**Hand-over after the visit to the state purchasing agency for technical colleges and railway workshops**

They are tendering for a floor-mounted, six-axis MIG welding robot arm, complete with wire feeder and torch. Skilled welders are scarce, and bracket and frame work is piling up. The framework contract is for 500 arms a year. The ceiling is 25,000 euros an arm, without control cabinet and welding source.

What they need:

- 6 kg payload at the tool flange, plus 10 kg of wire-feeding gear carried on the arm.
- At least 1.3 m from the turning axis to the wrist centre. A work table stands on each side, so it must turn at least 150° each way.
- At least 150°/s on the three main axes and 180°/s on the wrist axes. Repeatability ±0.1 mm.
- 200 A at 60% duty, with 1.0 mm wire.
- The wrist must work 400 mm deep between side plates 160 mm apart. Hoses snagging on the work are their main stoppage today, so nothing loose may trail along the forearm.
- IP54, in spatter and grinding dust.
- Not over 200 kg, the limit of their hoists.

What it must fit:

- Existing pedestals with 400 mm square tops and four M16 anchors on a 290 mm square. Connections may overhang at the back.
- Their torch mounts and gauges: six M4 on a 45 mm circle, with a 35 mm pilot.

The tender also scores repair by the buyer's own staff. Motors and the torch's wearing parts must be changeable with ordinary hand tools, and an axis must find its zero again afterwards without a measuring system.

On our side: we are a foundry and machine shop. We can't make precision reducer gearing, and there is no money for permanent steel moulds.

**Design reasoning**

**What the arm has to hold up**

The payload is 6 × 9.81 = 59 N at the flange. The feeder gear adds about 100 N wherever I put it. The worst static case is the arm stretched out level. The fastest case is swinging between the two tables. The tightest space is the 160 mm gap, and it shapes everything ahead of the elbow.

I set the shoulder axis 150 mm ahead of the turning axis and 385 mm up, the lower arm at 570 mm, the elbow offset at 160 mm and the forearm at 730 mm. Reach to the wrist centre is 150 + 570 + √(730² + 160²) = 1,467 mm.

**Where the torch cable runs**

A cable clamped beside the forearm is the cheap answer. But the wrist with its drives comes out 140 mm wide, which leaves 10 mm a side in a 160 mm gap, and the cable's end fittings are 22 mm across. It would also trail. So the cable goes through J4 and J6. An acetal tube with a 26 mm bore guides it through the forearm, and a fixed sleeve with a 25 mm bore guides it through the wrist. Both pass the 22 mm fittings. The wrist motors' leads run outside the guide tube, in the 10 mm left by the 50 mm bore of the J4 hub.

This costs hollow reducers at J4 and J6. J1 is hollow too, for the main harness. The price ceiling keeps J2, J3 and J5 on ordinary units.

**Where the feeder sits**

On the turret the feeder would load no arm joint, but the torch cable would then have to cross J2 and J3 and grow by more than the 570 mm arm. Behind the elbow, in line with J4, the cable is 792 mm long and nearly straight. At full stretch it costs less than 100 N × 0.57 m = 57 N m at J2, which I accept. The feeder is live, so it stands on phenolic rails and insulated bolts.

**Shoulder and elbow drives**

A rod from the turret could work the elbow and keep its motor low. The J3 motor and reducer weigh 7.9 kg, so carrying them costs 7.9 × 9.81 × 0.57 = 44 N m. But a rod can't pass its dead points, so it gives less than 180° of swing. Driven directly, J3 gets 235°. There is no balancer.

For J2 at full stretch I estimate 32 kg at 0.25 m, 23 kg at 0.55 m, 9 kg at 1.1 m and 6 kg at 1.4 m: 39 kg m × 9.81 = 383 N m. The 1.5 kW motor gives 4.78 × 164 × 0.8 = 627 N m, so the reducer governs, at 412 N m rated and 1,029 peak. In motion I estimate a peak of 600 N m, still to be measured.

J3 holds about 95 N m, from 9 kg at 0.53 m and 6 kg at 0.82 m. Its reducer is rated at 167 N m and its 750 W motor gives more.

J1 carries no weight in torque. Its motor stands beside the axis, because the harness needs the middle. A 20-tooth pinion on a 104-tooth gear ahead of a 32.54 reducer makes 169.2 in all, and 2.39 × 169.2 × 0.8 = 324 N m; I rate it at 313. The spur pair has 0.16 mm of play at the pitch line. Behind the reducer that is 0.16 / 65 / 32.54 × 1,467 = 0.11 mm at the wrist, or ±0.055 mm, which is just over half the repeatability allowance.

**A wrist that fits the gap**

Motors on the wrist itself would widen it. The J5 and J6 motors therefore lie across the fork's root, and each drives a belt inside one cheek.

- J4: a 150 W motor, belt 40:81 and strain wave unit of 50 give 0.48 × 101 × 0.62 = 30 N m.
- J5: the reducer is rated at 16 N m. The payload at the flange, 78 mm out, needs 59 × 0.078 = 4.6 N m.
- J6: belt, mitre gears and a hollow unit of ratio 50 give 0.48 × 50 × 0.5 = 12 N m; I rate it at 11.

J4 is nearest its speed limit: 294°/s is 49 rpm, times 101.25 is 4,961 rpm, against the motor's 5,000.

The wrist is 74 mm wide in a 78 mm fork. The J5 reducer alone fixes it sideways; the bearing in the far cheek floats.

**Stops that bend before they break**

The stops are pins of quenched and tempered 42CrMo4 in rubber sleeves. At J3, peak torque gives 412 / 0.085 = 4.85 kN, 19.5 mm from the root of a Ø12 pin: 557 MPa, below the steel's yield strength of 900 MPa. J1 works out at 435 MPa and the Ø16 pins of J2 at 407. An overrun at full speed bends them, and they are then renewed.

**Iron behind, aluminium ahead**

At 500 a year, with no steel moulds, the large hollow pieces are sand castings. Welded ones would need many fitted plates and stress relief, which the price won't carry. Base, turret and lower arm are ductile iron: it is over twice as stiff as aluminium at the same section, and the 200 kg limit allows it. From the elbow on, each kilogram at the wrist costs about 13 N m at J2, so elbow, neck, fork and wrist are A356. The castings get 1.5° draft and windows that hold the cores. The lower arm's wall is 9 mm and the elbow's 7 mm.

Lids, brackets and motor plates are laser cut. Shafts, caps and hubs are turned. Gaskets are die cut, 1 mm thick and squeezed to 0.8. Motors, reducers, mitre gears, belts, bearings, feeder and shock sensor are bought. The 750 W and 150 W motors each serve two axes.

**The live end**

Ten 4 mm² copper ropes carry 250 A at 60% duty, or 6.3 A/mm². A swivel at the torch lets J6 turn freely. The shock sensor trips at 30 N; about 174 mm from the neck's clamp this gives 30 × 174 / 92 = 57 MPa in the 10 × 2.5 copper neck. Soft copper can yield at that, so a harder temper has to be specified. One union nut holds the neck, so a spanner changes it.

**Harnesses, assembly and service**

Three harnesses are tested on the bench and meet at plugs inside the lower arm and behind the elbow cover. The order is base, J1 reducer and turret, trunk harness, J1 motor, J2 drive, lower arm, elbow with its drives, arm harness, neck, wrist harness and fork, wrist, feeder, torch. Grease ports feed the cycloidal reducers from one side and drain them on the other. Each axis has a 6 mm slot on both its links; a gauge plate that enters the two sets the zero. A plain rectangle won't do: at J4 the floors of the two slots lie 5.5 mm apart, and at J3 the reducer's flange stands 2 mm above the elbow's slot floor. So the plate has stepped edges, and one plate serves all six axes. It is ground to 5.96 mm and hangs under the lid of the turret's tail. Each joint is brought up to it from the same side, to take out the play.

**Check against the tender**

- Payload and feeder gear: met at J3 to J6 by the rated torques at standstill, with the payload's centre at the flange. Not yet shown at J2: held at full stretch it is only 7% below its rated torque, on estimated masses. The parts must be weighed and the sum redone before release, and its temperature there is to be tested.
- Reach: met, 1,467 mm. Turning: met, ±170°; the buffers touch at about 175°.
- Speed: met, 171°/s on the main axes and at least 206°/s on the wrist axes.
- Repeatability: to be tested, with the J1 gear play as the main suspect.
- 200 A at 60% duty: heating to be tested; the cable is sized for 250 A. Wire of 1.0 mm: met, the contact tip is made for it.
- 160 mm gap, 400 mm deep: missed once J4 rolls beyond about 11°. With J4 at zero the fork is 140 mm wide, and the neck's rear face is 521 mm behind the wrist centre. From about 11° of roll at J4 the fork's corners reach the plates. To roll freely, the whole fork would have to lie within 80 mm of the J4 axis, which means working out a new place for both wrist motors and their belts. The model doesn't have this. Does the buyer's work between the plates need more than those 11°?
- No trailing hoses on the forearm: met.
- IP54: to be tested.
- Mass: met, 171 kg estimated.
- Pedestal and tool flange: met, with a 340 mm foot and both hole patterns as given.
- Repair with hand tools: to be tried on the first arm. Changing the J4 belt means drawing out the torch cable and guide tube and unplugging the wrist harness. The J2 and J3 brakes sit in the motors, so the arm falls when either motor comes out. These two motors therefore need, besides the hand tools, the hoist that sets the arm on its pedestal. Will the buyer allow that? If not, J2 and J3 each need a locking pin, which the design lacks. A sling must come with each arm, but isn't in the model yet. It is choked round the neck's waist, 390 mm ahead of J3, and the hoist draws it taut before a motor screw is loosened. It carries at most 383 / (0.57 + 0.39) = 399 N with the J2 motor out, and 95 / 0.39 = 244 N with the J3 motor out. First the other joint brings the forearm as near level as it goes. For the J2 motor the forearm must also point to the side to which the lower arm leans, or the weight could tip away from the sling. Finding zero: to be tested, with the gauge plate in its slots.
- Price: not costed. Sand castings, laser-cut plates, shared motor sizes, direct elbow drive and ordinary reducers at J2, J3 and J5 serve it.

Some weak spots stay open. The harness loop at J2 bends tightest over the last 20° backward and needs a flex test, and the J6 encoder lead also has little bending reserve, so its tightest bend must be compared with the cable maker's limit. The J4 and J6 reducers are built to order, so their supplier must confirm them. The wrist's two J5 seats face opposite ways and take two clampings, which puts their alignment on the fixture; it is to be measured on the first wrists.

design.py (build123d, millimetres) builds the pieces and their assembly, and ends with product, the parts list, where each made piece names the folder of its shop programs. Its other words: bodies: what moves as one, the first standing still; joins: how the copies of a body hold; joints: a tree, each at 0 in the pose drawn; couples: gears, screws, belts and cables; cables: drawn only; order: each copy with the way it comes from, and how far; show: about six seconds of the product at work; stands: false if it is held, hung or bolted down; mounted: what a wall, door or bench holds; yearly: how many are made in a year; spec: the ratings, loads, sizes and flows of such a product; drives: what moves each axis; tools: tool points with their payload; unit: two parts of one bought reducer or screw; harnesses: wires and cables with their ends, holds and runs, cut to length. Part 1 of 5:

FILE: design.py
"""Six-axis arc welding robot with a hollow wrist, a wire feeder and a swan-neck MIG torch."""

import math
from bisect import bisect
from collections import namedtuple
from functools import cache
from itertools import accumulate

from build123d import *


# ---------------------------------------------------------------- Kinds of size

Ring = namedtuple("Ring", "count size pcd first", defaults=[0])  # a bolt circle
Holes = namedtuple("Holes", "at spots d mouth end kind sink", defaults=[None])  # sink: a counterbore's diameter and depth
Pocket = namedtuple("Pocket", "at outline mouth floor")  # a milled face, recess or window
Bore = namedtuple("Bore", "at centre d mouth floor lead", defaults=[0.6])  # a finished seat and its lead-in chamfer
Servo = namedtuple("Servo", "frame corner flange spigot spigot_h bolts stator brake encoder_d encoder shaft shaft_h key end_screw")
Cycloidal = namedtuple("Cycloidal", "flange_d flange spigot_d spigot nose_d nose output_d face input_d case_bolts output_bolts")
Thread = namedtuple("Thread", "pitch core clearance head counterbore key")
Lug = namedtuple("Lug", "spot d tip waist foot foot_d")  # a cast stop; tip and waist are levels, and from the waist it widens to its foot

METRIC = {3: Thread(0.5, 2.5, 3.4, 5.5, 6, 2.5), 4: Thread(0.7, 3.3, 4.5, 7, 8, 3), 5: Thread(0.8, 4.2, 5.5, 8.5, 10, 4),
          6: Thread(1, 5, 6.6, 10, 11, 5), 8: Thread(1.25, 6.8, 9, 13, 14.5, 6), 10: Thread(1.5, 8.5, 11, 16, 17.5, 8)}


def at_x(x):
    """The plane at x; its points are (y, z)."""
    return Plane.YZ.offset(x)


def at_y(y):
    """The plane at y; its points are (x, z)."""
    return Plane.XZ.offset(-y)


def at_z(z):
    """The plane at z; its points are (x, y)."""
    return Plane.XY.offset(z)


def polar(r, angle, about=(0, 0)):
    return about[0] + r * math.cos(math.radians(angle)), about[1] + r * math.sin(math.radians(angle))


def around(ring, about=(0, 0), turned_by=0):
    return [polar(ring.pcd / 2, ring.first + turned_by + 360 * k / ring.count, about) for k in range(ring.count)]


def grid(us, vs):
    return [(u, v) for u in us for v in vs]


def both(half, middle=0):
    return middle - half, middle + half


def clear(at, spots, size, mouth, end, sink=0):
    """Clearance holes for screws of that size, counterbored as deep as sink."""
    return Holes(at, spots, METRIC[size].clearance, mouth, end, "through", (METRIC[size].counterbore, sink) if sink else None)


def tapped(at, spots, size, mouth, end, through=False):
    return Holes(at, spots, size, mouth, end, "tapped through" if through else "tapped")


def stop_holes(at, spots, mouth, pin, way=1):
    return Holes(at, spots, pin[0] - STOP_PRESS, mouth, mouth + way * (pin[1] - STOP_OUT), "reamed")


def mark(at, start, end, mouth, floor):
    """A mastering slot. Each axis has one on both its links, and is zeroed where a gauge plate enters the two."""
    return Pocket(at, [(*start, MARK_WIDTH / 2), (*end, MARK_WIDTH / 2)], mouth, floor)


def spanner_flats(d, across, z0, z1):
    return {f"{side} flat": Pocket(at_y, oblong(*both(d / 2 + 3), z0, z1, 2.6), s * d / 2, s * across / 2) for side, s in (("near", -1), ("far", 1))}


def grease_inlet(name, centre, m, r, angle, face, floor):
    """A port beside a motor, and the channel that leads from it under the reducer's spigot into the motor's bore."""
    spot, depth = polar(r, angle, centre), 5
    return {f"{name} channel": Pocket(at_y, [(*spot, 5.5), (*polar(m.spigot / 2 - 2, angle, centre), 5.5)], floor, floor + depth),
            f"{name} inlet": tapped(at_y, [spot], 8, face, floor + depth, True)}


def motor_seat(name, at, centre, m, face, floor):
    """The bore for a motor's plain spigot, and the recess in which its flange squeezes an O-ring."""
    return {f"{name} ring seat": Pocket(at, disc(m.spigot + 3 * THIN_CORD, centre), face, face - THIN_GROOVE), f"{name} bore": Bore(at, centre, m.spigot, face - THIN_GROOVE, floor, 0.3)}


def disc(d, centre=(0, 0)):
    """An outline is a list of circles (u, v, radius), counter-clockwise, joined by tangents; a hollow bend has a negative radius."""
    return [(*centre, d / 2)]


def oblong(u0, u1, v0, v1, r):
    return list(dict.fromkeys([(u1 - r, v0 + r, r), (u1 - r, v1 - r, r), (u0 + r, v1 - r, r), (u0 + r, v0 + r, r)]))


def corners(points):
    """The outline of a counter-clockwise polygon (u, v, corner radius)."""
    out = []
    for before, (u, v, r), after in zip(points[-1:] + points, points, points[1:] + points):
        a, b = math.atan2(v - before[1], u - before[0]), math.atan2(after[1] - v, after[0] - u)
        turn = (b - a + math.pi) % math.tau - math.pi
        r = math.copysign(r, turn)
        out.append((*polar(r / math.cos(turn / 2), math.degrees(a + turn / 2) + 90, (u, v)), r))
    return out


def steps(start, *lands):
    """Points (diameter, z) of a stepped round: each land is (diameter, the z at which it ends)."""
    return [p for (d, z), z0 in zip(lands, [start, *(z for _, z in lands)]) for p in ((d, z0), (d, z))]


def grooved(d, middle, end, play=None):
    """The lands of a pilot with an O-ring's groove."""
    pilot = d - (play or (WIDE_FIT if d > 100 else FIT))
    return (pilot, middle - GROOVE_WIDTH / 2), (d - 2 * GROOVE_DEPTH, middle + GROOVE_WIDTH / 2), (pilot, end)


def profile(outside, inside=None, edge=0.4):
    """Half section (r, z) of a turned piece: up the outside, down the inside, with its square outer edges chamfered."""
    inside = inside or [(0, outside[0][1]), (0, outside[-1][1])]
    loop, out = [Vector(d / 2, z) for d, z in outside + inside[::-1]], []
    for a, b, c in zip(loop[-1:] + loop, loop, loop[1:] + loop):
        come, go = (b - a).normalized(), (c - b).normalized()
        sharp = b.X > 0 and come.cross(go).Z > 0.99 and min((b - a).length, (c - b).length) > 2.2 * edge > 0
        out += [b - come * edge, b + go * edge] if sharp else [b]
    return [(round(p.X, 3), round(p.Y, 3)) for p in out]


# ---------------------------------------------------------------- Axes and pose

J2_AHEAD, J2_HEIGHT, ARM_LENGTH, ELBOW_OFFSET, FOREARM_LENGTH, FLANGE_REACH = 150, 385, 570, 160, 730, 78
ARM_BACK, ELBOW_UP, WRIST_DOWN = 24, 7.5, 75  # from arm upright, forearm square to it, wrist straight
J2, J3, J4, J5 = (J2_AHEAD, J2_HEIGHT), (ARM_LENGTH, 0), (0, ELBOW_OFFSET), (FOREARM_LENGTH, 0)  # each in the frame of the link before

FLOOR = Location()
ARM = Pos(J2_AHEAD, 0, J2_HEIGHT) * Rot(0, -90 - ARM_BACK, 0)  # x from J2 to J3
ELBOW = ARM * Pos(ARM_LENGTH, 0, 0) * Rot(0, 90 - ELBOW_UP, 0)  # on J3, x along the forearm
FORE = ELBOW * Pos(0, 0, ELBOW_OFFSET)  # x is J4
WRIST = FORE * Pos(FOREARM_LENGTH, 0, 0) * Rot(0, WRIST_DOWN, 0)  # on J5, x is J6

DRAFT, STOCK = 1.5, 3  # on sand castings
FIT, WIDE_FIT, PRESS = 0.04, 0.15, 0.08  # a pilot's play, that of one over 100 mm, and a press fit's interference, all on the shaft
TIGHT, SLIDING = 0.005, 0.01  # a ball bearing is tight on its shaft (k5) and slides in its bore (H7)
GASKET, SQUEEZED = 1, 0.8  # flat rubber as cut, and under its cover
CORD, GROOVE_DEPTH, GROOVE_WIDTH = 2, 1.5, 2.8  # O-rings, squeezed by a quarter
THIN_CORD, THIN_GROOVE, THIN_WIDTH = 1.5, 1.2, 2  # thin ones, squeezed by a fifth
# The stops stand just beyond the ranges of J1 to J3. Their tough pins bear the drives' peak torque, bend to take up an overrun at speed, and are then renewed.
SHORT_STOP, LONG_STOP, J2_STOP, STOP_OUT, STOP_PRESS = (12, 43), (12, 50), (16, 50), 25, 0.03  # diameter and length at J1, J3 and J2
MARK_WIDTH, MARK_DEPTH = 6, 3

# ---------------------------------------------------------------- Bought drives

SERVO_1500 = Servo(130, 165, 12, 110, 5, Ring(4, 8, 145, 45), 92, 36, 84, 34, 22, 42, 6, 6)  # 130 servo flange
SERVO_750 = Servo(80, 104, 8, 70, 3, Ring(4, 5, 90, 45), 80, 32, 58, 24, 19, 32, 6, 5)  # 80 servo flange
SERVO_150 = Servo(40, 54, 5, 30, 2, Ring(2, 4, 46, 45), 55, 26, 38, 16, 8, 14.5, 3, 0)  # 40 servo flange
SERVO_100 = SERVO_150._replace(stator=48)
KEY_HEIGHT, KEY_LENGTH, KEY_ROOM, SMALL_KEY = {3: 1.2, 6: 2.5}, {3: 8, 6: 22}, 0.2, 3  # DIN 6885, by width; the height is what stands out of the shaft
HUB_GAP, SHAFT_FLAT = 6, 0.5  # a gear's hub stands so far off its motor's flange
J2_GEAR = Cycloidal(190, 22, 160, 10, 158, 43, 132, 50, 34, Ring(16, 8, 175, 11.25), Ring(12, 10, 90, 15))  # RV-40E size
J3_GEAR = Cycloidal(145, 18, 120, 8, 121, 46, 100, 53, 30, Ring(16, 6, 133, 11.25), Ring(8, 8, 64, 22.5))  # RV-20E size
# Fresh grease enters each cycloidal reducer on its motor's side, passes the discs along the cranks, and drives the old out on the other side.
SEAL_CAP_D, SEAL_CAP_H, GREASE_WAY = 40, 8, 8  # the arm holds a cap in the bore of each output, and its plug is the outlet

J1_DECK, J1_FLANGE, J1_SEAT, J1_GEAR_Z = 160, 196, 220, 233  # heights of the hollow reducer, RV-50C size
J1_FLANGE_D, J1_SPIGOT_D, J1_CARRIER_D, J1_INPUT_D, J1_PILOT_D, J1_BORE = 222, 192, 160, 92, 68, 57
J1_CASE_BOLTS, J1_CARRIER_BOLTS, J1_GEAR_BOLTS = Ring(12, 8, 208, 15), Ring(12, 10, 132, 15), Ring(6, 5, 82)
MODULE, PINION_TEETH, GEAR_TEETH, GEAR_WIDTH, BACKLASH = 1.25, 20, 104, 12, 0.08
J1_MOTOR_ANGLE, J1_MOTOR_Z = 135, 300
J1_MOTOR = polar(MODULE * (PINION_TEETH + GEAR_TEETH) / 2, J1_MOTOR_ANGLE)
J1_TUBE_D, J1_TUBE_BORE, J1_TUBE_FLANGE, J1_TUBE_FOOT, J1_SEAL_D, J1_SEAL_H = 55, 48, 70, 149, 70, 7

J2_SEAT, J2_MOTOR_Y, J2_MOTOR_TURN = -33, 2, 150  # y of the reducer's and the motor's flange; where the sockets point
J3_SEAT, J3_MOTOR_Y, J3_MOTOR_TURN = -22, 4, 210
J4_REAR, J4_RING, J4_SEAT, J4_FRONT, J4_FACE = 163, 166, 170, 199, 200  # along the hollow strain wave unit
J4_SPIGOT_D, J4_CASE_D, J4_BORE, J4_INPUT_D = 88, 114, 55, 62  # its case holds a flat size 32 gear set, 110 across and 22 long
J4_CASE_BOLTS, J4_OUTPUT_BOLTS = Ring(12, 4, 100, 15), Ring(12, 4, 78, 15)  # the first pass through the circular spline
J5_SEAT, J5_CASE_D, J5_FLANGE_D, J5_FLANGE, J5_OUTPUT_D, J5_FACE = 50, 65, 77, 3.5, 58, 35  # flat strain wave unit, size 17
J5_CASE_BOLTS, J5_OUTPUT_BOLTS = Ring(8, 3, 71, 22.5), Ring(8, 3, 48, 22.5)
J6_REAR, J6_RING, J6_SEAT, J6_FRONT = 43, 46, 50, 75  # along the hollow strain wave unit, whose case is the front of the wrist
J6_SPIGOT_D, J6_OUTPUT_D, J6_BORE, J6_INPUT_D, J6_INPUT_BORE = 62, 54, 29.4, 35, 30.5  # it holds a flat size 20 gear set, 70 across and 14 long
J4_WAVE_D, J6_WAVE_D = 80, 49  # the flexible bearings of gear sets size 32 and 20, 60 x 80 and 35.6 x 49
J6_CASE_BOLTS, TOOL_BOLTS, TOOL_DOWEL, TOOL_PILOT = Ring(4, 4, 79, 45), Ring(6, 4, 45), Ring(1, 3, 45, 90), 35  # the tool flange
DOWEL_LENGTH, DOWEL_PRESS, DOWEL_PLAY = 14, 0.01, 0.1  # the tool dowel is pressed into the torch adapter, flush with its front, and slides into the flange

# ---------------------------------------------------------------- Base and connector box

FOOT, FOOT_H, FOOT_WAIST, FOOT_RELIEF, RELIEF_H = 340, 18, 326, both(67), 3
FOOT_OUTLINE = corners([(*polar(math.hypot(u, v), math.degrees(math.atan2(v, u)) + 90 * k), r) for k in range(4) for u, v, r in (
    (FOOT_WAIST / 2, 60, 120), (FOOT / 2, 115, 80), (FOOT / 2, FOOT / 2, 24), (115, FOOT / 2, 80), (60, FOOT_WAIST / 2, 120))])
DRUM_D, DRUM_H, DRUM_FLATS, DRUM_INSIDE, DECK_UNDER, DECK_TOP = 323, 208, 155, 288, 143, 164
DRUM_FACETS = corners([(*polar(DRUM_FLATS * math.sqrt(2), 90 * k), 20) for k in range(4)])  # they clear the anchor bolts
ANCHOR_PITCH = 290
ANCHORS, JACKS, FOOT_DOWELS = grid(both(ANCHOR_PITCH / 2), both(ANCHOR_PITCH / 2)), grid(both(104), both(146)), grid([155], both(100))
BOX_FACE, BOX_HALF, BOX_WALL = -171, 75, 5
BOX_WINDOW, BOX_SCREWS = oblong(-46, 46, 38, 114, 12), grid(both(53), (60, 108))
STOP_RADIUS, STOP_FACE, STOP_SLOT, STOP_HALF, STOP_SCREWS = 172, -160, 8, 15, grid([0], (140, 156))
LID_D, LID_Z, LID_BOLTS, FIXTURE_BOLTS = 310, 7, Ring(12, 5, 298, 15), Ring(4, 8, 220, 45)
HATCH_Y, HATCH_WINDOW, HATCH_SCREWS = 156, oblong(-55, 55, 36, 116, 12), grid((-62, 0, 62), (29, 123))  # to cell, board and earth nut while the base stays bolted down
J1_MARK_Y = 154
J1_DRAIN, DRAIN_Z, DRAIN_RING = (0, 71), (DECK_UNDER + J1_DECK) / 2, 11  # from the reducer's foot through the deck to a plug over the hatch
BASE_CUTS = {
    "underside": Pocket(at_z, oblong(*both(FOOT / 2 + 15), *both(FOOT / 2 + 15), 20), -2 * STOCK, 0),
    "lid recess": Pocket(at_z, disc(LID_D + 2), 0, LID_Z + SQUEEZED),
    **{f"relief {name}": Pocket(at_z, oblong(*x, *y, 11), 0, RELIEF_H) for name, x, y in (
        ("front", both(30, FOOT / 2 - 15), FOOT_RELIEF), ("rear", both(36, 10 - FOOT / 2), FOOT_RELIEF), ("near", FOOT_RELIEF, both(30, 15 - FOOT / 2)), ("far", FOOT_RELIEF, both(30, FOOT / 2 - 15)))},
    "lid threads": tapped(at_z, around(LID_BOLTS), LID_BOLTS.size, LID_Z + SQUEEZED, LID_Z + 10),
    "carrier holes": clear(at_z, around(J1_CARRIER_BOLTS), J1_CARRIER_BOLTS.size, DECK_UNDER, J1_DECK + 4, 2),
    "rim": Pocket(at_z, disc(DRUM_D), DRUM_H + STOCK, DRUM_H),
    "carrier seat": Bore(at_z, (0, 0), J1_CARRIER_D, DECK_TOP, J1_DECK),
    "tube seat": Bore(at_z, (0, 0), J1_TUBE_FLANGE, J1_DECK, J1_TUBE_FOOT),
    "cable way": Pocket(at_z, disc(J1_TUBE_BORE + 2), J1_TUBE_FOOT, DECK_UNDER - 1),
    "fixture threads": tapped(at_z, around(FIXTURE_BOLTS), FIXTURE_BOLTS.size, DECK_TOP, DECK_UNDER, True),  # plugged after machining
    "weep hole": Holes(at_y, [(0, DECK_TOP + 3)], 5, 158, 130, "through"),  # drains the deck
    "drain well": Holes(at_z, [J1_DRAIN], GREASE_WAY, J1_DECK, DRAIN_Z - 4.5, "flat"),
    "drain ring seat": Holes(at_z, [J1_DRAIN], DRAIN_RING + 2 * THIN_CORD + 0.5, J1_DECK, J1_DECK - THIN_GROOVE, "flat"),
    "drain way": Holes(at_y, [(0, DRAIN_Z)], METRIC[10].core, 158, J1_DRAIN[1] + 1, "through"),
    "drain thread": tapped(at_y, [(0, DRAIN_Z)], 10, 158, 146),
    "hatch face": Pocket(at_y, oblong(-80, 80, FOOT_H + 1, 136, 11), HATCH_Y + 2 * STOCK, HATCH_Y),
    "hatch window": Pocket(at_y, HATCH_WINDOW, HATCH_Y, 128),
    "hatch threads": tapped(at_y, HATCH_SCREWS, 4, HATCH_Y, HATCH_Y - 7.5),
    "J1 mark": mark(at_y, (0, DRUM_H - 14), (0, DRUM_H + 2), J1_MARK_Y + MARK_DEPTH + 1, J1_MARK_Y),
    "anchor holes": Holes(at_z, ANCHORS, 18, 0, FOOT_H, "through"),  # for M16 anchors on a 290 square
    "dowel holes": Holes(at_z, FOOT_DOWELS, 12, 0, FOOT_H, "reamed through"),  # 12 H7
    "lifting threads": tapped(at_z, JACKS, 10, 0, FOOT_H + 5, True),
    "box face": Pocket(at_x, oblong(-92, 92, -14, 140, 11), BOX_FACE - 6, BOX_FACE + SQUEEZED),
    "box window": Pocket(at_x, BOX_WINDOW, BOX_FACE, -131),
    "box threads": tapped(at_x, BOX_SCREWS, 5, BOX_FACE + SQUEEZED, BOX_FACE + 11),
    "stop slot": Pocket(at_x, oblong(*both(STOP_HALF + 0.05), 118, 202, 11), STOP_FACE - STOP_SLOT - STOCK, STOP_FACE),  # its flanks take the blow off the screws
    "stop threads": tapped(at_x, STOP_SCREWS, 8, STOP_FACE, STOP_FACE + 15)}

PANEL_TILT, PANEL_CENTRE, PANEL_HALF = 13, (-280, 0, 88.5), 52


def at_panel(out):
    """The sloping end of the connector box; its points are (-y, up)."""
    return Plane(PANEL_CENTRE, x_dir=(0, -1, 0), z_dir=Vector(-1, 0, 0).rotate(Axis.Y, PANEL_TILT)).offset(out)


BOX_SIDE = corners([(-167, 20, 3), (-167, 127, 3), (-197, 126, 10), (-272, 143, 3), (-296.5, 36, 3), (-226, 20, 12)])
BOX_ROOM = corners([(-179, 27, 6), (-179, 120, 6), (-198, 119, 16), (-261, 134, 6), (-283, 40, 6), (-225, 27, 6)])
BOX_MOUTH, PANEL_SCREWS = oblong(-59, 59, -41, 41, 14), grid(both(64), both(43))
BOX_CUTS = {
    "base face": Pocket(at_x, oblong(-88, 88, 8, 139, 11), BOX_FACE + 2 * STOCK, BOX_FACE),
    "base holes": clear(at_x, BOX_SCREWS, 5, BOX_FACE, BOX_FACE - 10),
    "screw seats": Holes(at_x, BOX_SCREWS, 10, BOX_FACE - 10, BOX_FACE - 7, "flat"),
    "panel face": Pocket(at_panel, oblong(-88, 88, -68, 68, 11), 2 * STOCK, 0),
    "panel threads": tapped(at_panel, PANEL_SCREWS, 4, 0, -8, True)}

# ---------------------------------------------------------------- Turret

RIM_R, RIM_Z, TURRET_DECK, GEAR_ROOF = 157, 210, 258, 248
RIM_SECTION = [(0, RIM_Z - STOCK), (RIM_R, RIM_Z - STOCK), (RIM_R, 241), (127, TURRET_DECK), (0, TURRET_DECK)]
RIM_ROOM = [(0, 200), (147, 200), (147, 235), (124, GEAR_ROOF), (117, GEAR_ROOF), (116, J1_SEAT - STOCK), (93, J1_SEAT - STOCK), (93, GEAR_ROOF), (0, GEAR_ROOF)]
UPWARD = Plane((0, 0, 0), x_dir=(0, 0, 1), z_dir=(0, 1, 0))
HOOD_ROWS = [(250, -126, 130, -116, 127, 2.1, 0), (272, -109, 136, -82, 121, 2.3, 0), (296, -94, 164, -64, 112, 2.6, 0), (330, -72, 190, -52, 96, 3, 0),
             (360, -47, 200, -46, 79, 3.4, 0), (390, -20, 200, -42, 62, 3.6, 0), (425, 22, 190, -37, 46, 3.6, 0), (458, 80, 176, -30, 35, 3.6, 0)]
HOOD_WALL, HOOD_OPENING = 10, corners([(21, -32, 6), (22, 0, 40), (19, 126, 12), (-123, 126, 12), (-126, 0, 40), (-125, -32, 6)])
SHOULDER_D, SHOULDER_FAR, MOTOR_WELL_D = 210, 38, 174
TAIL, TAIL_HALF, TAIL_LID_Z = -200, 45, 256
TAIL_ROOM, TAIL_SCREWS = oblong(-190, -158, -29, 29, 9), grid((-192, -150), both(37))
FEED_RIB, FEED_RIB_Z = oblong(-RIM_R, -J1_CASE_BOLTS.pcd / 2, *both(14), 4), J1_SEAT + 4  # under the skirt, it feeds the J1 bolt ring from the gated tail
RIM_PAD_Y, RIM_PLATE_SCREWS, RIM_MARK_HOLES = -159, grid((-54, -6), [222]), grid([26], (219, 230))
TRAY_SCREWS, J1_PORTS = grid((-82, -46), [-11]), [(6, 84), (-84, 9)]  # one port fills the gear room, the other vents it
COLLAR_D, COLLAR_TOP = 65, TURRET_DECK + 7  # takes the boot that closes the cable tube
MARK_PAD_Z, FLANK_PAD_Y = 494, -61
FLANK_PADS = [[polar(108, a, J2) for a in angles] for angles in ((243, 250), (223, 231))]
J2_STOP_RADIUS, J2_STOP_Y, J2_STOP_BOSS = 110, -42, 34
J2_STOPS = [polar(J2_STOP_RADIUS, a, J2) for a in (179.5, 265.5)]
TURRET_CUTS = {
    "skirt": Pocket(at_z, oblong(-215, 205, -170, 170, 20), RIM_Z - 8, RIM_Z),
    "case seat": Pocket(at_z, disc(244), J1_SEAT - STOCK, J1_SEAT),
    "case bore": Bore(at_z, (0, 0), J1_SPIGOT_D, J1_SEAT, J1_SEAT + 10),
    "seal bore": Bore(at_z, (0, 0), J1_SEAL_D, GEAR_ROOF, GEAR_ROOF + J1_SEAL_H),
    "tube hole": Pocket(at_z, disc(J1_TUBE_D + 3), GEAR_ROOF + J1_SEAL_H, COLLAR_TOP + 1),
    "case threads": tapped(at_z, around(J1_CASE_BOLTS), J1_CASE_BOLTS.size, J1_SEAT, J1_SEAT + 14),
    "nose stop hole": stop_holes(at_z, [(STOP_RADIUS, 0)], RIM_Z, SHORT_STOP),
    "tray threads": tapped(at_z, TRAY_SCREWS, 5, GEAR_ROOF, TURRET_DECK, True),
    "J1 grease ports": tapped(at_z, J1_PORTS, 8, GEAR_ROOF, TURRET_DECK, True),
    "J1 motor face": Pocket(at_z, disc(116, J1_MOTOR), J1_MOTOR_Z + STOCK, J1_MOTOR_Z),
    **motor_seat("J1 motor", at_z, J1_MOTOR, SERVO_750, J1_MOTOR_Z, J1_MOTOR_Z - 6),
    "J1 motor threads": tapped(at_z, around(SERVO_750.bolts, J1_MOTOR, 45), 5, J1_MOTOR_Z, J1_MOTOR_Z - 10),
    "tail face": Pocket(at_z, oblong(-214, -142, -60, 60, 11), TAIL_LID_Z + 5, TAIL_LID_Z),
    "tail room": Pocket(at_z, TAIL_ROOM, TAIL_LID_Z, RIM_Z + 10),  # keeps the mastering gauge
    "tail threads": tapped(at_z, TAIL_SCREWS, 4, TAIL_LID_Z, TAIL_LID_Z - 9),
    "J2 mark": mark(at_z, (J2_AHEAD, -10), (J2_AHEAD, 24), MARK_PAD_Z + 1, MARK_PAD_Z - MARK_DEPTH),
    "J2 case seat": Pocket(at_y, disc(J2_GEAR.flange_d + 6, J2), -73, J2_SEAT),
    "J2 case bore": Bore(at_y, J2, J2_GEAR.spigot_d, J2_SEAT, J2_SEAT + J2_GEAR.spigot + 1),
    "J2 case threads": tapped(at_y, around(J2_GEAR.case_bolts, J2), 8, J2_SEAT, J2_SEAT + 15),
    **{f"J2 stop seat {k + 1}": Pocket(at_y, disc(28, spot), J2_STOP_Y - 15, J2_STOP_Y) for k, spot in enumerate(J2_STOPS)},
    "J2 stop holes": stop_holes(at_y, J2_STOPS, J2_STOP_Y, J2_STOP),
    "flank threads": tapped(at_y, FLANK_PADS[0], 4, FLANK_PAD_Y, FLANK_PAD_Y + 5),
    "J1 mark": mark(at_y, (0, RIM_Z - 2), (0, RIM_Z + 14), J1_MARK_Y + MARK_DEPTH + 1, J1_MARK_Y),
    "rim pads": Pocket(at_y, oblong(-80, 46, 200, 250, 11), RIM_PAD_Y - STOCK, RIM_PAD_Y),
    "rim threads": tapped(at_y, RIM_PLATE_SCREWS + RIM_MARK_HOLES, 5, RIM_PAD_Y, RIM_PAD_Y + 7),
    "J2 motor face": Pocket(at_y, disc(MOTOR_WELL_D - 4, J2), J2_MOTOR_Y + STOCK, J2_MOTOR_Y),
    **motor_seat("J2 motor", at_y, J2, SERVO_1500, J2_MOTOR_Y, J2_SEAT + J2_GEAR.spigot),
    "J2 motor threads": tapped(at_y, around(SERVO_1500.bolts, J2, J2_MOTOR_TURN), 8, J2_MOTOR_Y, J2_MOTOR_Y - 15),
    **grease_inlet("J2 grease", J2, SERVO_1500, 73, J2_MOTOR_TURN + 90, J2_MOTOR_Y, J2_SEAT + J2_GEAR.spigot + 1)}

# ---------------------------------------------------------------- Lower arm

ARM_PARTING, ARM_WALL, ARM_ENDS = 104, 9, (88, 67)
ARM_ROWS = [(x, front, back, inner, outer, (4.5, 8), ARM_PARTING) for x, front, back, inner, outer in (
    (-88, -85, 94, 82, 158), (40, -77, 105, 82, 159), (95, -57, 111, 82, 160), (185, -35, 115, 82, 158), (288, -17, 113, 82, 155),
    (363, -11, 109, 82, 152), (433, -15, 102, 81, 149), (485, -25, 94, 78, 147), (540, -52, 82, 75, 145), (637, -59, 72, 75, 144))]
J2_POCKET = [(2, 5, 67), (92, 36, 32)], [(0, 0, 60), (76, 29, 24)]  # mouth and floor
J3_POCKET = [(ARM_LENGTH + 2, 6, 53), (510, 39, 24)], [(*J3, 44), (520, 32, 15)]
J2_HUB, J2_POCKET_FLOOR, J2_CAP_D = -80, -106, 112  # y of the hub's inner face and of the pocket's floor
J3_HUB, J3_POCKET_FLOOR, J3_CAP_D = -72, -94, 82
CAP, CAP_PEG, PEG_LENGTH, PEG_RING = 2, 24, 12, 5  # an O-ring holds each cap, and a suction cup draws it
J2_POST, J3_POST = (78, 16), (522, 25)
J3_CABLE_HOLE = (489, 22)  # the harness leaves between the stop lugs, inside the feeder shelf's sweep
CABLE_PAD = [(525, 22, 12), (*J3_CABLE_HOLE, 17)]
ARM_PADS, ARM_PAD_Y = [[(175, 68), (181, 43)], [(448, 71), (440, 45)]], (-159.5, -150)
PAD_BOSS_D, PAD_BOSS_H = 12, 13  # a boss inside the wall keeps each pad's threads blind
ARM_WINDOWS, ARM_WINDOW_Y = [(168, 30), (410, 46)], -79  # they hold the core
ARM_EARTHS = list(zip(ARM_WINDOWS, (-142, -135)))  # a boss behind each window takes an earth lead
ENTRY_WINDOW, ENTRY_PLATE, ENTRY_PITCH, GROMMET_D = (44, 32), (70, 42), 57, 24
ARM_CREASE = [(533, -40), (483, -7), (425, 24), (364, 48), (301, 68), (236, 81), (146, 93), (63, 94), (0, 85), (-44, 71)]
CREASE_R, CREASE_DEPTH, J3_STOP_RADIUS = 4, 0.9, 85
J2_LUG_ANGLE, J3_LUG_ANGLES, LUG_FOOT_Y = -15, (191, 122), -78  # J2 is mastered 15 degrees back and J3 32 degrees up, by slots in two of the lugs
ARM_LUGS = [Lug(polar(J2_STOP_RADIUS, J2_LUG_ANGLE), 26, -52, -68, polar(J2_STOP_RADIUS, J2_LUG_ANGLE), 36),
            *(Lug(polar(J3_STOP_RADIUS, a, J3), 18, -36, -48, foot, 28) for a, foot in zip(J3_LUG_ANGLES, ((487, -12.5), (524, 68.5))))]


def entry_spots(centre):
    return grid(both(ENTRY_PITCH / 2, centre[0]), [centre[1]])


def entry_outline(centre, size, r):
    return oblong(*both(size[0] / 2, centre[0]), *both(size[1] / 2, centre[1]), r)


ARM_CUTS = {
    "J2 hub face": Pocket(at_y, disc(160), J2_HUB + STOCK, J2_HUB),
    "J2 output seat": Bore(at_y, (0, 0), J2_GEAR.output_d, J2_HUB, J2_SEAT - J2_GEAR.face),
    "J3 hub face": Pocket(at_y, disc(114, J3), J3_HUB + STOCK, J3_HUB),
    "cable pad": Pocket(at_y, [(u, v, r + 2) for u, v, r in CABLE_PAD], J3_HUB + STOCK, J3_HUB),
    "J3 output seat": Bore(at_y, J3, J3_GEAR.output_d, J3_HUB, J3_SEAT - J3_GEAR.face),
    "cable hole": Pocket(at_y, disc(GROMMET_D, J3_CABLE_HOLE), J3_HUB, J3_HUB - 22),
    **{f"earth thread {k}": tapped(at_y, [spot], 4, y, y - 8) for k, (spot, y) in enumerate(ARM_EARTHS, 1)},
    **{f"{j} mark": mark(at_y, *(polar(r, a, lug.spot) for r in both(lug.d / 2)), lug.tip + 1, lug.tip - MARK_DEPTH)
       for j, lug, a in (("J2", ARM_LUGS[0], J2_LUG_ANGLE), ("J3", ARM_LUGS[2], J3_LUG_ANGLES[1]))},
    "gate": Pocket(at_y, oblong(-112, -86, -40, 50, 11), -140, -78),
    **{f"window {k + 1} face": Pocket(at_y, entry_outline(c, (84, 56), 14), ARM_WINDOW_Y + STOCK, ARM_WINDOW_Y) for k, c in enumerate(ARM_WINDOWS)},
    "window threads": tapped(at_y, [s for c in ARM_WINDOWS for s in entry_spots(c)], 4, ARM_WINDOW_Y, ARM_WINDOW_Y - 13, True),
    "J2 cap seat": Pocket(at_y, disc(J2_CAP_D + 1), J2_POCKET_FLOOR - 1, J2_POCKET_FLOOR + CAP),
    "J2 peg bore": Bore(at_y, (0, 0), CAP_PEG, J2_POCKET_FLOOR + CAP, J2_HUB - 2),
    "J2 hub holes": clear(at_y, around(J2_GEAR.output_bolts), 10, J2_POCKET_FLOOR + CAP, J2_HUB - 3, 10.5),
    "J3 cap seat": Pocket(at_y, disc(J3_CAP_D + 1, J3), J3_POCKET_FLOOR - 1, J3_POCKET_FLOOR + CAP),
    "J3 peg bore": Bore(at_y, J3, CAP_PEG, J3_POCKET_FLOOR + CAP, J3_HUB - 2),
    "J3 hub holes": clear(at_y, around(J3_GEAR.output_bolts, J3), 8, J3_POCKET_FLOOR + CAP, J3_HUB - 3, 8.5),
    **{f"{j} post thread": Holes(at_y, [spot], 5, y, y + 11, "tapped", (13, 1)) for j, spot, y in (("J2", J2_POST, J2_POCKET_FLOOR), ("J3", J3_POST, J3_POCKET_FLOOR))},
    **{f"pad {k + 1} threads": tapped(at_y, pad, 5, y, y + 6) for k, (pad, y) in enumerate(zip(ARM_PADS, ARM_PAD_Y))}}

# ---------------------------------------------------------------- Elbow

ELBOW_D, ELBOW_TAPER, ELBOW_FAR, ELBOW_WELL_D, ELBOW_WALL = 149, 10, 30, 112, 7
SLANTED = Plane((0, 0, 0), x_dir=(1, 0, 1), z_dir=(0, -1, 0))
WEB_ROWS = [(s, front, back, -27, 21, 6, 0) for s, front, back in ((-14, -56, 40), (20, -73, 36), (60, -85, 25), (112, -89, 11), (168, -82, 20), (206, -69, 20), (238, -48, 14))]
BARREL_REAR, BARREL_FRONT, BARREL_R, BARREL_NOSE_R = 42, 208, 66, 60.5
TOWER, TOWER_Y, TOWER_WALL = oblong(79, 189, 116, 222, 31), -88, 10
TOWER_SCREWS = [(84.5, 169), (183.5, 169), (134, 121.5), (134, 216.5)]
TOWER_LEDGE, EARTH_PAD, EARTH_PAD_Y, ELBOW_EARTHS = -66, oblong(165, 185, 151, 187, 4), -72, grid([172.5], (159, 179))
BARREL_PAD = oblong(56, 78, 216, 231, 3)
BULGE, BULGE_X = corners([(-10, 94, 4), (-10, 128, 4), (-66, 128, 4), (-66, 108, 5), (-52, 95, 5)]), (99, 157)
J4_PAD, J4_PAD_Y, J4_WINDOW = oblong(42, 180, *both(46, ELBOW_OFFSET), 16), 68, oblong(47, J4_REAR, *both(26, ELBOW_OFFSET), 5)
J4_MOUNT_X, J4_MOUNT, MOUNT_SEAT, MOUNT_FOOT, SHIM = 143, 8, 3, 8, 0.5  # the shims under the mount's feet tension the belt
J4_MOTOR_X, J4_MOTOR_Y = J4_MOUNT_X + MOUNT_SEAT, J4_PAD_Y + SHIM - MOUNT_FOOT
J4_MOUNT_SCREWS, J4_COVER_SCREWS = grid([J4_MOUNT_X + J4_MOUNT / 2], both(31, ELBOW_OFFSET)), grid((64, 158), both(41.5, ELBOW_OFFSET))
BUSH_D, BUSH_BOLTS = 40, Ring(3, 4, 52, 90)
SHELF_Z, SHELF_SCREWS = 86, grid((-35, -15), (1, 18))
J3_STOPS = [polar(J3_STOP_RADIUS, a) for a in (19, 49)]
ELBOW_PAD, ELBOW_ENTRY, ELBOW_TIE = [(127, 46), (106, 24)], (118, 52), (0, 65)
CLAMP_REACH, J2_CLAMP_ANGLE, J3_CLAMP_ANGLE = 21, 118, 218
J2_CLAMP, J3_CLAMP = polar(96, J2_CLAMP_ANGLE, J2), polar(65, J3_CLAMP_ANGLE)
TURRET_CUTS["clamp thread"] = tapped(at_y, [J2_CLAMP], 5, SHOULDER_FAR, SHOULDER_FAR - 10)
ELBOW_CUTS = {
    "gate": Pocket(at_y, oblong(-100, 1 - ELBOW_D / 2, -28, 28, 11), J3_SEAT - STOCK, ELBOW_FAR),
    "case seat": Pocket(at_y, [(0, 0, 80), *((*s, 14) for s in J3_STOPS)], J3_SEAT - STOCK, J3_SEAT),
    "case bore": Bore(at_y, (0, 0), J3_GEAR.spigot_d, J3_SEAT, J3_SEAT + J3_GEAR.spigot + 1),
    "case threads": tapped(at_y, around(J3_GEAR.case_bolts), 6, J3_SEAT, J3_SEAT + 16),
    "stop holes": stop_holes(at_y, J3_STOPS, J3_SEAT, LONG_STOP),
    "pad threads": tapped(at_y, ELBOW_PAD, 4, -24, -19.5),
    "tower face": Pocket(at_y, oblong(74, 194, 111, 227, 31), TOWER_Y - STOCK, TOWER_Y),
    "tower threads": tapped(at_y, TOWER_SCREWS, 4, TOWER_Y, TOWER_Y + 9),
    "earth threads": Holes(at_y, ELBOW_EARTHS, 4, EARTH_PAD_Y, EARTH_PAD_Y + 9, "tapped", (10, 0.5)),
    "motor face": Pocket(at_y, disc(ELBOW_WELL_D - 4), J3_MOTOR_Y + STOCK, J3_MOTOR_Y),
    **motor_seat("motor", at_y, (0, 0), SERVO_750, J3_MOTOR_Y, J3_SEAT + J3_GEAR.spigot),
    "motor threads": tapped(at_y, around(SERVO_750.bolts, turned_by=J3_MOTOR_TURN), 5, J3_MOTOR_Y, J3_MOTOR_Y - 10),
    **grease_inlet("grease", (0, 0), SERVO_750, 47, J3_MOTOR_TURN + 90, J3_MOTOR_Y, J3_SEAT + J3_GEAR.spigot + 1),
    "clamp thread": tapped(at_y, [J3_CLAMP], 5, ELBOW_FAR, ELBOW_FAR - 10),
    "tie thread": tapped(at_y, [ELBOW_TIE], 3, ELBOW_FAR, ELBOW_FAR - 6),
    "entry face": Pocket(at_y, entry_outline(ELBOW_ENTRY, (84, 56), 14), ELBOW_FAR + STOCK, ELBOW_FAR),
    "entry threads": tapped(at_y, entry_spots(ELBOW_ENTRY), 4, ELBOW_FAR, ELBOW_FAR - 13, True),
    "J4 pad face": Pocket(at_y, oblong(34, 188, *both(54, ELBOW_OFFSET), 16), J4_PAD_Y + STOCK, J4_PAD_Y),
    "J4 pad threads": tapped(at_y, J4_MOUNT_SCREWS + J4_COVER_SCREWS, 4, J4_PAD_Y, J4_PAD_Y - 9),
    "J4 mark": mark(at_y, (185, ELBOW_OFFSET), (BARREL_FRONT - 4, ELBOW_OFFSET), BARREL_R, BARREL_NOSE_R),
    "J3 mark": mark(at_x, (J3_SEAT - 2, 0), (0, 0), -ELBOW_D / 2, 1 + MARK_DEPTH - ELBOW_D / 2),
    "nose face": Pocket(at_x, disc(128, J4), BARREL_FRONT + 5, BARREL_FRONT),
    "seal bore": Bore(at_x, J4, J4_CASE_D + 1, BARREL_FRONT, J4_SEAT),
    "J4 case bore": Bore(at_x, J4, J4_SPIGOT_D, J4_SEAT, J4_REAR - 1),
    "J4 case threads": tapped(at_x, around(J4_CASE_BOLTS, J4), 4, J4_SEAT, J4_REAR, True),
    "rear face": Pocket(at_x, disc(74, J4), BARREL_REAR - 5, BARREL_REAR - 1),
    "bush bore": Bore(at_x, J4, BUSH_D, BARREL_REAR - 1, BARREL_REAR + 10),
    "bush threads": tapped(at_x, around(BUSH_BOLTS, J4), 4, BARREL_REAR - 1, BARREL_REAR + 9, True),
    "shelf face": Pocket(at_z, oblong(-56, 8, -30, 38, 11), SHELF_Z + 4, SHELF_Z),
    "shelf threads": tapped(at_z, SHELF_SCREWS, 6, SHELF_Z, SHELF_Z - 11)}
TOWER_COVER_H, TOWER_COVER_WALL = 16, 4
TOWER_COVER_CUTS = {
    "joint face": Pocket(at_y, oblong(74, 194, 111, 227, 31), 2, 0),
    "screw holes": clear(at_y, TOWER_SCREWS, 4, -TOWER_COVER_H, 0, TOWER_COVER_H - 4)}

# ---------------------------------------------------------------- Forearm neck, fork and wrist

NECK_REAR, NECK_FRONT, NECK_BORE, NECK_MOUTH = 209, 466, 60, 64
NECK_CURVE = [(NECK_REAR - 5, 60), (250, 53), (300, 46.5), (345, 42.5), (390, 41.5), (425, 43), (450, 48), (NECK_FRONT + 5, 57)]
NECK_ROOM = [(NECK_REAR - 10, 27), (226, 27), (244, 36), (320, 36), (390, 35), (428, 35), (444, 27), (NECK_FRONT + 10, 27)]
NECK_BOLTS, FLUTE_START, FLUTE_FLOOR = Ring(6, 6, 96, 30), 230, 42.5
FLUTE_ANGLES = range(NECK_BOLTS.first, 360, 360 // NECK_BOLTS.count)
FLUTE = [(328, 0, 5.5), (FLUTE_START + 5.5, 8, 5.5), (FLUTE_START + 5.5, -8, 5.5)]
NICK, NICK_ANGLE = [(454, -16, 3), (454, -4, 3), (441, -10, 3)], FLUTE_ANGLES[3]
FORK_SCREWS = [polar(37, a) for a in (55, 125, 210, 250, 290, 330)]
DOWEL_RADIUS, DOWEL_SLOT = 42, (5.03, 7)  # one dowel locates the fork; the other clocks it, in a slot of this width and length
FORK_DOWELS = [polar(DOWEL_RADIUS, a) for a in (0, 180)]


def at_flute(angle):
    """The planes along the neck that face outward at that angle from +y; their points are (x, across)."""
    return lambda r: Plane((0, 0, 0), x_dir=(1, 0, 0), z_dir=(0, *polar(1, angle))).offset(r)


NECK_CUTS = {
    "rear face": Pocket(at_x, disc(126), NECK_REAR - 5, NECK_REAR),
    "pilot bore": Bore(at_x, (0, 0), NECK_BORE, NECK_REAR, 234),
    "front face": Pocket(at_x, disc(120), NECK_FRONT + 5, NECK_FRONT),
    "front bore": Bore(at_x, (0, 0), NECK_MOUTH, NECK_FRONT, 432),
    "fork threads": tapped(at_x, FORK_SCREWS, 5, NECK_FRONT, NECK_FRONT - 12),
    "dowel holes": Holes(at_x, FORK_DOWELS, 5, NECK_FRONT, NECK_FRONT - 7, "reamed"),
    "hub holes": clear(at_x, around(NECK_BOLTS), 6, NECK_REAR, FLUTE_START),
    "J4 mark": mark(at_flute(0), (NECK_REAR - 2, 0), (NECK_REAR + 14, 0), 61, 55),
    "nick": Pocket(at_flute(NICK_ANGLE), NICK, 52, 43),
    **{f"flute at {a}": Pocket(at_flute(a), FLUTE, 58, FLUTE_FLOOR) for a in FLUTE_ANGLES}}

CHEEK = [(500, 14, 16), (608, -143, -140), (*J5, 47), (708.5, 58.5, -15), (540, -420, 491), (506, 50, 20)]
CHEEK_IN, CHEEK_OUT, CHEEK_RIM, COVER_OUT, COVER_WALL, COVER_EDGE = 39, 57, 8, 68, 2.5, 4
NOSE_SCREW_R, NOSE_SCREW_TURN, NOSE_SCREW_SPREAD = 43, -21.5, 46.5
COVER_SCREWS = [(489.5, 40), (530, 67), (596, 64), (650, 54.5), (700.5, 41), *(polar(NOSE_SCREW_R, a, J5) for a in both(NOSE_SCREW_SPREAD, NOSE_SCREW_TURN)), (680, -18.5), (620, 0.5), (557, 1.5), (508, 2)]
ROOT_SECTION = [(NECK_FRONT - 5, 0), (NECK_FRONT - 5, 53.5), (480, 56.5), (545, 56.5), (545, 0)]
ROOT_CHIN = corners([(470, -70, 2), (600, -70, 2), (600, -1, 2), (512, -1, 34), (480, -44, 30)])
MOTOR_BOX, MOTOR_WINDOW = (478, 603), [(593, 23, 5.5), (593, 54, 5.5), (504.5, 49.5, 10), (504.5, 27.5, 10)]
TUNNEL_R, GUIDE_D, GUIDE_END_D, GUIDE_BORE, LEAD_HOLE, LEAD_HOLE_D = 13.5, 30, 29, 26, (0, 24.2), 14
J5_MOTOR, J6_MOTOR, PLATE_SCREWS, FORK_EARTH = (576.5, 38.5), (525, 38.5), grid(both(11), [-26.5]), (530, 11.5)

FORK_CUTS = {
    "neck face": Pocket(at_x, disc(120), NECK_FRONT - 5, NECK_FRONT),
    "guide bore": Bore(at_x, (0, 0), GUIDE_END_D + 0.4, NECK_FRONT, MOTOR_BOX[0] + 1),
    "lead hole": Holes(at_x, [LEAD_HOLE], LEAD_HOLE_D, NECK_FRONT, MOTOR_BOX[0], "through"),
    "neck holes": clear(at_x, FORK_SCREWS, 5, NECK_FRONT, MOTOR_BOX[0]),
    "dowel hole": Holes(at_x, FORK_DOWELS[:1], 5, NECK_FRONT, NECK_FRONT + 6, "reamed"),
    "dowel slot": Pocket(at_x, [(y, 0, DOWEL_SLOT[0] / 2) for y in both((DOWEL_SLOT[1] - DOWEL_SLOT[0]) / 2, -DOWEL_RADIUS)], NECK_FRONT, NECK_FRONT + 6),
    "earth thread": tapped(at_y, [FORK_EARTH], 4, -J5_SEAT, -CHEEK_IN, True),
    "J5 mark": mark(at_y, (FOREARM_LENGTH + 45, 0), (FOREARM_LENGTH + 55, 0), CHEEK_OUT, CHEEK_IN - 1),
    "driver holes": tapped(at_x, FORK_SCREWS[:2], 10, MOTOR_BOX[1] + 4, MOTOR_BOX[1] - 4, True)}
for side, s, motor in (("near", -1, J5_MOTOR), ("far", 1, J6_MOTOR)):
    FORK_CUTS |= {
        f"{side} face": Pocket(at_y, [(u, v, r + 4) for u, v, r in CHEEK], s * (CHEEK_OUT + STOCK), s * CHEEK_OUT),
        f"{side} belt room": Pocket(at_y, [(u, v, r - CHEEK_RIM) for u, v, r in CHEEK], s * CHEEK_OUT, s * J5_SEAT),
        f"{side} motor window": Pocket(at_y, MOTOR_WINDOW, s * J5_SEAT, s * (CHEEK_IN - 3)),
        f"{side} bore": Bore(at_y, J5, J5_CASE_D, s * J5_SEAT, s * (CHEEK_IN - 2), 0.4),
        f"{side} case threads": tapped(at_y, around(J5_CASE_BOLTS, J5), 3, s * J5_SEAT, s * CHEEK_IN, True),
        f"{side} plate threads": tapped(at_y, [(motor[0] + u, motor[1] + v) for u, v in PLATE_SCREWS], 4, s * J5_SEAT, s * CHEEK_IN, True),
        f"{side} cover threads": tapped(at_y, COVER_SCREWS, 3, s * CHEEK_OUT, s * (CHEEK_OUT - 7))}

WRIST_HALF, WRIST_HUB_D, WRIST_SLOT, WRIST_THROAT, THROAT_D = 37, 68, 29, 14, 30
WRIST_SIDE = [(0, 0, WRIST_HUB_D / 2), (22, -38, -4), (38, -34, 4), (J6_SEAT, -35, 3), (J6_SEAT, 35, 3), (38, 34, 4), (22, 38, -4)]
WRIST_FRONT = corners([(a * u, a * v, 4) for a in (1, -1) for u, v in ((WRIST_HALF, -26), (WRIST_HALF, 26), (26, WRIST_HALF), (-26, WRIST_HALF))])
TRUNNION_D, TRUNNION_BOLTS = 52, Ring(6, 3, 58, 30)
WRIST_CUTS = {
    "front face": Pocket(at_x, oblong(-48, 48, -48, 48, 12), J6_SEAT + 4, J6_SEAT),
    "case bore": Bore(at_x, (0, 0), J6_SPIGOT_D, J6_SEAT, J6_REAR - 1),
    "gear room": Pocket(at_x, disc(53), J6_REAR - 1, WRIST_THROAT + 4),
    "throat": Bore(at_x, (0, 0), THROAT_D, WRIST_THROAT + 4, WRIST_THROAT - 1, 0.5),
    **{f"{side} grease port": tapped(at_z, [(39, 0)], 5, s * 38, s * 26, True) for side, s in (("upper", 1), ("lower", -1))},
    "case threads": tapped(at_x, around(J6_CASE_BOLTS), 4, J6_SEAT, J6_SEAT - 10),
    "cable slot": Pocket(at_x, oblong(*both(WRIST_SLOT / 2), -56, 56, 11), -WRIST_HUB_D / 2 - 1, WRIST_THROAT),
    "near face": Pocket(at_y, oblong(-42, 78, -44, 44, 12), -WRIST_HALF - 2, -WRIST_HALF),
    "output seat": Bore(at_y, (0, 0), J5_OUTPUT_D, -WRIST_HALF, -J5_FACE, 0.4),
    "output threads": tapped(at_y, around(J5_OUTPUT_BOLTS), 3, -J5_FACE, -J5_FACE + 6.5),
    "far face": Pocket(at_y, oblong(-42, 78, -44, 44, 12), WRIST_HALF + 2, WRIST_HALF),
    "J5 mark": mark(at_y, (45, 0), (J6_SEAT + 2, 0), WRIST_HALF, WRIST_HALF - 2),
    "trunnion bore": Bore(at_y, (0, 0), TRUNNION_D, WRIST_HALF, 19, 0.4),
    "trunnion threads": tapped(at_y, around(TRUNNION_BOLTS), 3, WRIST_HALF, WRIST_HALF - 7)}

# ---------------------------------------------------------------- Turned and milled pieces

J1_TUBE_RING, J1_TUBE_LAND, J1_TUBE_H = 17, 22, 111
J1_TUBE = profile(steps(0, (J1_TUBE_FLANGE + PRESS, J1_DECK - J1_TUBE_FOOT - 0.2), *grooved(J1_BORE, J1_TUBE_RING, J1_TUBE_LAND, 0.3), (J1_TUBE_D, J1_TUBE_H)), steps(0, (J1_TUBE_BORE, J1_TUBE_H)), 0.8)
GEAR_BLANK = profile(steps(0, (MODULE * (GEAR_TEETH + 2), GEAR_WIDTH)), steps(0, (J1_PILOT_D, GEAR_WIDTH)))
GEAR_CUTS = {"screw holes": clear(at_z, around(J1_GEAR_BOLTS), 5, GEAR_WIDTH, 0, 5.5)}
PINION_H = J1_MOTOR_Z - J1_GEAR_Z + 1 - HUB_GAP
PINION_SEAT = J1_MOTOR_Z - J1_GEAR_Z + 1 - SERVO_750.shaft_h
PINION_BLANK = profile(steps(0, (MODULE * (PINION_TEETH + 2), PINION_SEAT - 6), (36, PINION_H)),
                       steps(0, (METRIC[5].clearance, PINION_SEAT), (SERVO_750.shaft, PINION_H)))
PINION_NECK = 21, GEAR_WIDTH + 2, PINION_SEAT - 6  # diameter, from, to: the hob runs out here
PINION_CUTS = {"keyway": Pocket(at_z, oblong(4, 14.8, *both(SERVO_750.key / 2), 2.6), PINION_H, PINION_SEAT + 2),
               "screw seat": clear(at_z, [(0, 0)], 5, 0, PINION_SEAT, 12)}
HUB_CAPS = {joint: profile(steps(0, *grooved(CAP_PEG, PEG_RING, PEG_LENGTH), (d, PEG_LENGTH + CAP)), edge=0.7) for joint, d in (("J2", J2_CAP_D), ("J3", J3_CAP_D))}
SEAL_CAP = profile([(SEAL_CAP_D - 1, 0), *steps(0.5, *grooved(SEAL_CAP_D, SEAL_CAP_H / 2, SEAL_CAP_H - 0.5)), (SEAL_CAP_D - 1, SEAL_CAP_H)], edge=0)
SEAL_CAP_CUTS = {"grease outlet": tapped(at_z, [(0, 0)], 8, SEAL_CAP_H, 0, True)}
POST_D, POST_H = 12, 50
POST = profile(steps(0, (POST_D, POST_H)), steps(0, (METRIC[5].clearance, POST_H)))
BUFFER, J2_BUFFER = (15, 11.5, STOP_OUT), (24, 15.5, STOP_OUT)  # outside, bore, length
PIN_SECTIONS = {pin: profile(steps(0, pin), edge=0.8) for pin in (SHORT_STOP, LONG_STOP, J2_STOP)}
STOP_BLOCK = (STOP_FACE - 2 * STOP_HALF, -STOP_HALF, 130), (STOP_FACE, STOP_HALF, 183)
STOP_BLOCK_CUTS = {"screw holes": clear(at_x, STOP_SCREWS, 8, STOP_BLOCK[0][0], STOP_FACE, 8),
                   "stop hole": stop_holes(at_z, [(-STOP_RADIUS, 0)], STOP_BLOCK[1][2], SHORT_STOP, -1)}
# One gauge plate fits the slots of all six axes: its plain end enters those of J1 to J3, its long tongue J2, J5 and J6, and its short one J3 and J4.
GAUGE_T, GAUGE_H, GAUGE_SCREW_U = MARK_WIDTH - FIT, 26, 40.5
GAUGE_OUTLINE = corners([(u, v, 0.5) for u, v in ((0, 0), (23.5, 0), (23.5, -6.5), (36.9, -6.5), (36.9, 0), (43.5, 0), (43.5, 7.8), (45.9, 7.8),
                                                  (45.9, 21.8), (56, 21.8), (56, GAUGE_H), (37, GAUGE_H), (37, 23.8), (0, 23.8))])
GAUGE_CUTS = {"lid thread": tapped(at_y, [(GAUGE_SCREW_U, GAUGE_T / 2)], 3, GAUGE_H, GAUGE_H - 6)}
GAUGE_X, GAUGE_Y = -174, -28  # in the middle of the tail room
GAUGE_SPOT = GAUGE_X, GAUGE_Y + GAUGE_SCREW_U

HUB_D, HUB_BORE, HUB_REAR, J4_SEAL_H = 108, 50, 145, 5
J4_HUB = profile(steps(HUB_REAR, (J4_BORE - 1, J4_FACE - 6), (J4_BORE - FIT, J4_FACE), (HUB_D, NECK_REAR), (NECK_BORE - FIT, NECK_REAR + 4)), steps(HUB_REAR, (HUB_BORE, NECK_REAR + 4)))
J4_HUB_CUTS = {"screw holes": clear(at_z, around(J4_OUTPUT_BOLTS), 4, NECK_REAR, J4_FACE, 4.5),
               "neck threads": tapped(at_z, around(NECK_BOLTS), 6, NECK_REAR, J4_FACE, True)}
BUSH_REAR = BARREL_REAR - 4
GUIDE_BUSH = profile(steps(BUSH_REAR, (62, BARREL_REAR - 1), (BUSH_D - FIT, 64)), steps(BUSH_REAR, (GUIDE_BORE + 0.5, BARREL_REAR), (GUIDE_END_D - 0.05, 64)))
GUIDE_PIN = 58  # a set screw pins the tube in the bush
GUIDE_BUSH_CUTS = {"screw holes": clear(at_z, around(BUSH_BOLTS), 4, BUSH_REAR, BARREL_REAR - 1), "set screw thread": tapped(at_x, [(0, GUIDE_PIN)], 4, BUSH_D / 2, GUIDE_END_D / 2, True)}
GUIDE_CUTS = {"pin hole": Holes(at_x, [(0, GUIDE_PIN - BARREL_REAR)], 4.2, GUIDE_END_D / 2, GUIDE_BORE / 2, "through")}
GUIDE_ROOM, GUIDE_ENDS = 5, (24, 12)  # room to grow in the fork's bore, and the lengths of the turned ends
GUIDE_LENGTH = FORK_CUTS["guide bore"].floor - GUIDE_ROOM - BARREL_REAR
GUIDE_TUBE = profile(steps(0, (GUIDE_END_D, GUIDE_ENDS[0]), (GUIDE_D, GUIDE_LENGTH - GUIDE_ENDS[1]), (GUIDE_END_D, GUIDE_LENGTH)), steps(0, (GUIDE_BORE, GUIDE_LENGTH)))
J4_COVER_H, J4_ROOM = 19, oblong(47, 172, *both(37, ELBOW_OFFSET), 11)
J4_COVER_CUTS = {"motor room": Pocket(at_y, J4_ROOM, J4_PAD_Y, J4_PAD_Y + J4_COVER_H - 2.5),
                 "screw holes": clear(at_y, J4_COVER_SCREWS, 4, J4_PAD_Y + J4_COVER_H, J4_PAD_Y)}
J4_MOUNT_OUTLINE = corners([(-20.5, -21, 2), (MOUNT_FOOT, -21, 3.2), (MOUNT_FOOT, -35.5, 1), (20.5, -35.5, 1), (20.5, 35.5, 1), (MOUNT_FOOT, 35.5, 1), (MOUNT_FOOT, 21, 3.2), (-20.5, 21, 2)])
J4_MOUNT_CUTS = {"motor seat": Pocket(at_z, oblong(-30, 30, *both(SERVO_150.frame / 2 + 1), 8), 0, MOUNT_SEAT),
                 "pilot bore": Bore(at_z, (0, 0), SERVO_150.spigot, MOUNT_SEAT, J4_MOUNT + 0.5, 0.4),
                 "motor threads": tapped(at_z, around(SERVO_150.bolts), 4, MOUNT_SEAT, J4_MOUNT, True),
                 "foot holes": clear(at_x, grid(both(31), [J4_MOUNT / 2]), 4, 20.5, MOUNT_FOOT)}

BELT_PITCH, BELT_WIDTH, BELT_BACK, BELT_LINE, TOOTH_DEPTH, TOOTH_GAP = 3, 6, 1.2, 0.38, 1.2, 2  # HTD 3M
PULLEY_H, PULLEY_FLANGE, PULLEY_SCREW_Z, PULLEY_Y, J4_PULLEY_X = 9, 1.2, 5, 55.5, 151.5
PULLEYS = {23: SERVO_100.shaft, 30: 8, 40: SERVO_150.shaft, 81: J4_INPUT_D}  # teeth: bore; all take the 3 mm key of the motors' shafts, with a set screw on it


def pulley_d(teeth):
    return round(teeth * BELT_PITCH / math.pi - 2 * BELT_LINE, 2)


def pulley_blank(teeth):
    return profile(steps(0, (round(pulley_d(teeth) + 2.6), PULLEY_FLANGE), (pulley_d(teeth), PULLEY_H)), steps(0, (PULLEYS[teeth], PULLEY_H)), 0.3)


def pulley_cuts(teeth):
    return {"set screw thread": tapped(at_x, [(0, PULLEY_SCREW_Z)], 3, pulley_d(teeth) / 2, PULLEYS[teeth] / 2, True)}


BEARING_688, BEARING_6805 = (8, 10.6, 16, 5), (25, 28.8, 37, 7)  # bore, race, outside, width
TRUNNION_IN, TRUNNION_OUT, END_FLOAT = 33, 52, 0.4  # the J5 reducer alone locates the wrist along its axis: the 6805 floats in its housing
TRUNNION_RING, MITRE_SEAL, MITRE_SEAL_Z = 34, (8, 14, 4), 39  # an O-ring and a lip seal keep the gears' grease from the belt
TRUNNION = profile(steps(TRUNNION_IN - 2, *grooved(TRUNNION_D, TRUNNION_RING, WRIST_HALF), (J5_CASE_D - 1, WRIST_HALF + 4), (28, TRUNNION_OUT - 7), (25 + TIGHT, TRUNNION_OUT)),
                   steps(TRUNNION_IN - 2, (22, TRUNNION_IN), (16 + SLIDING, TRUNNION_IN + 5), (MITRE_SEAL[1], MITRE_SEAL_Z + MITRE_SEAL[2]), (12.5, TRUNNION_OUT - 7), (14, TRUNNION_OUT - 5),
                         (16 + SLIDING, TRUNNION_OUT)), 0.7)
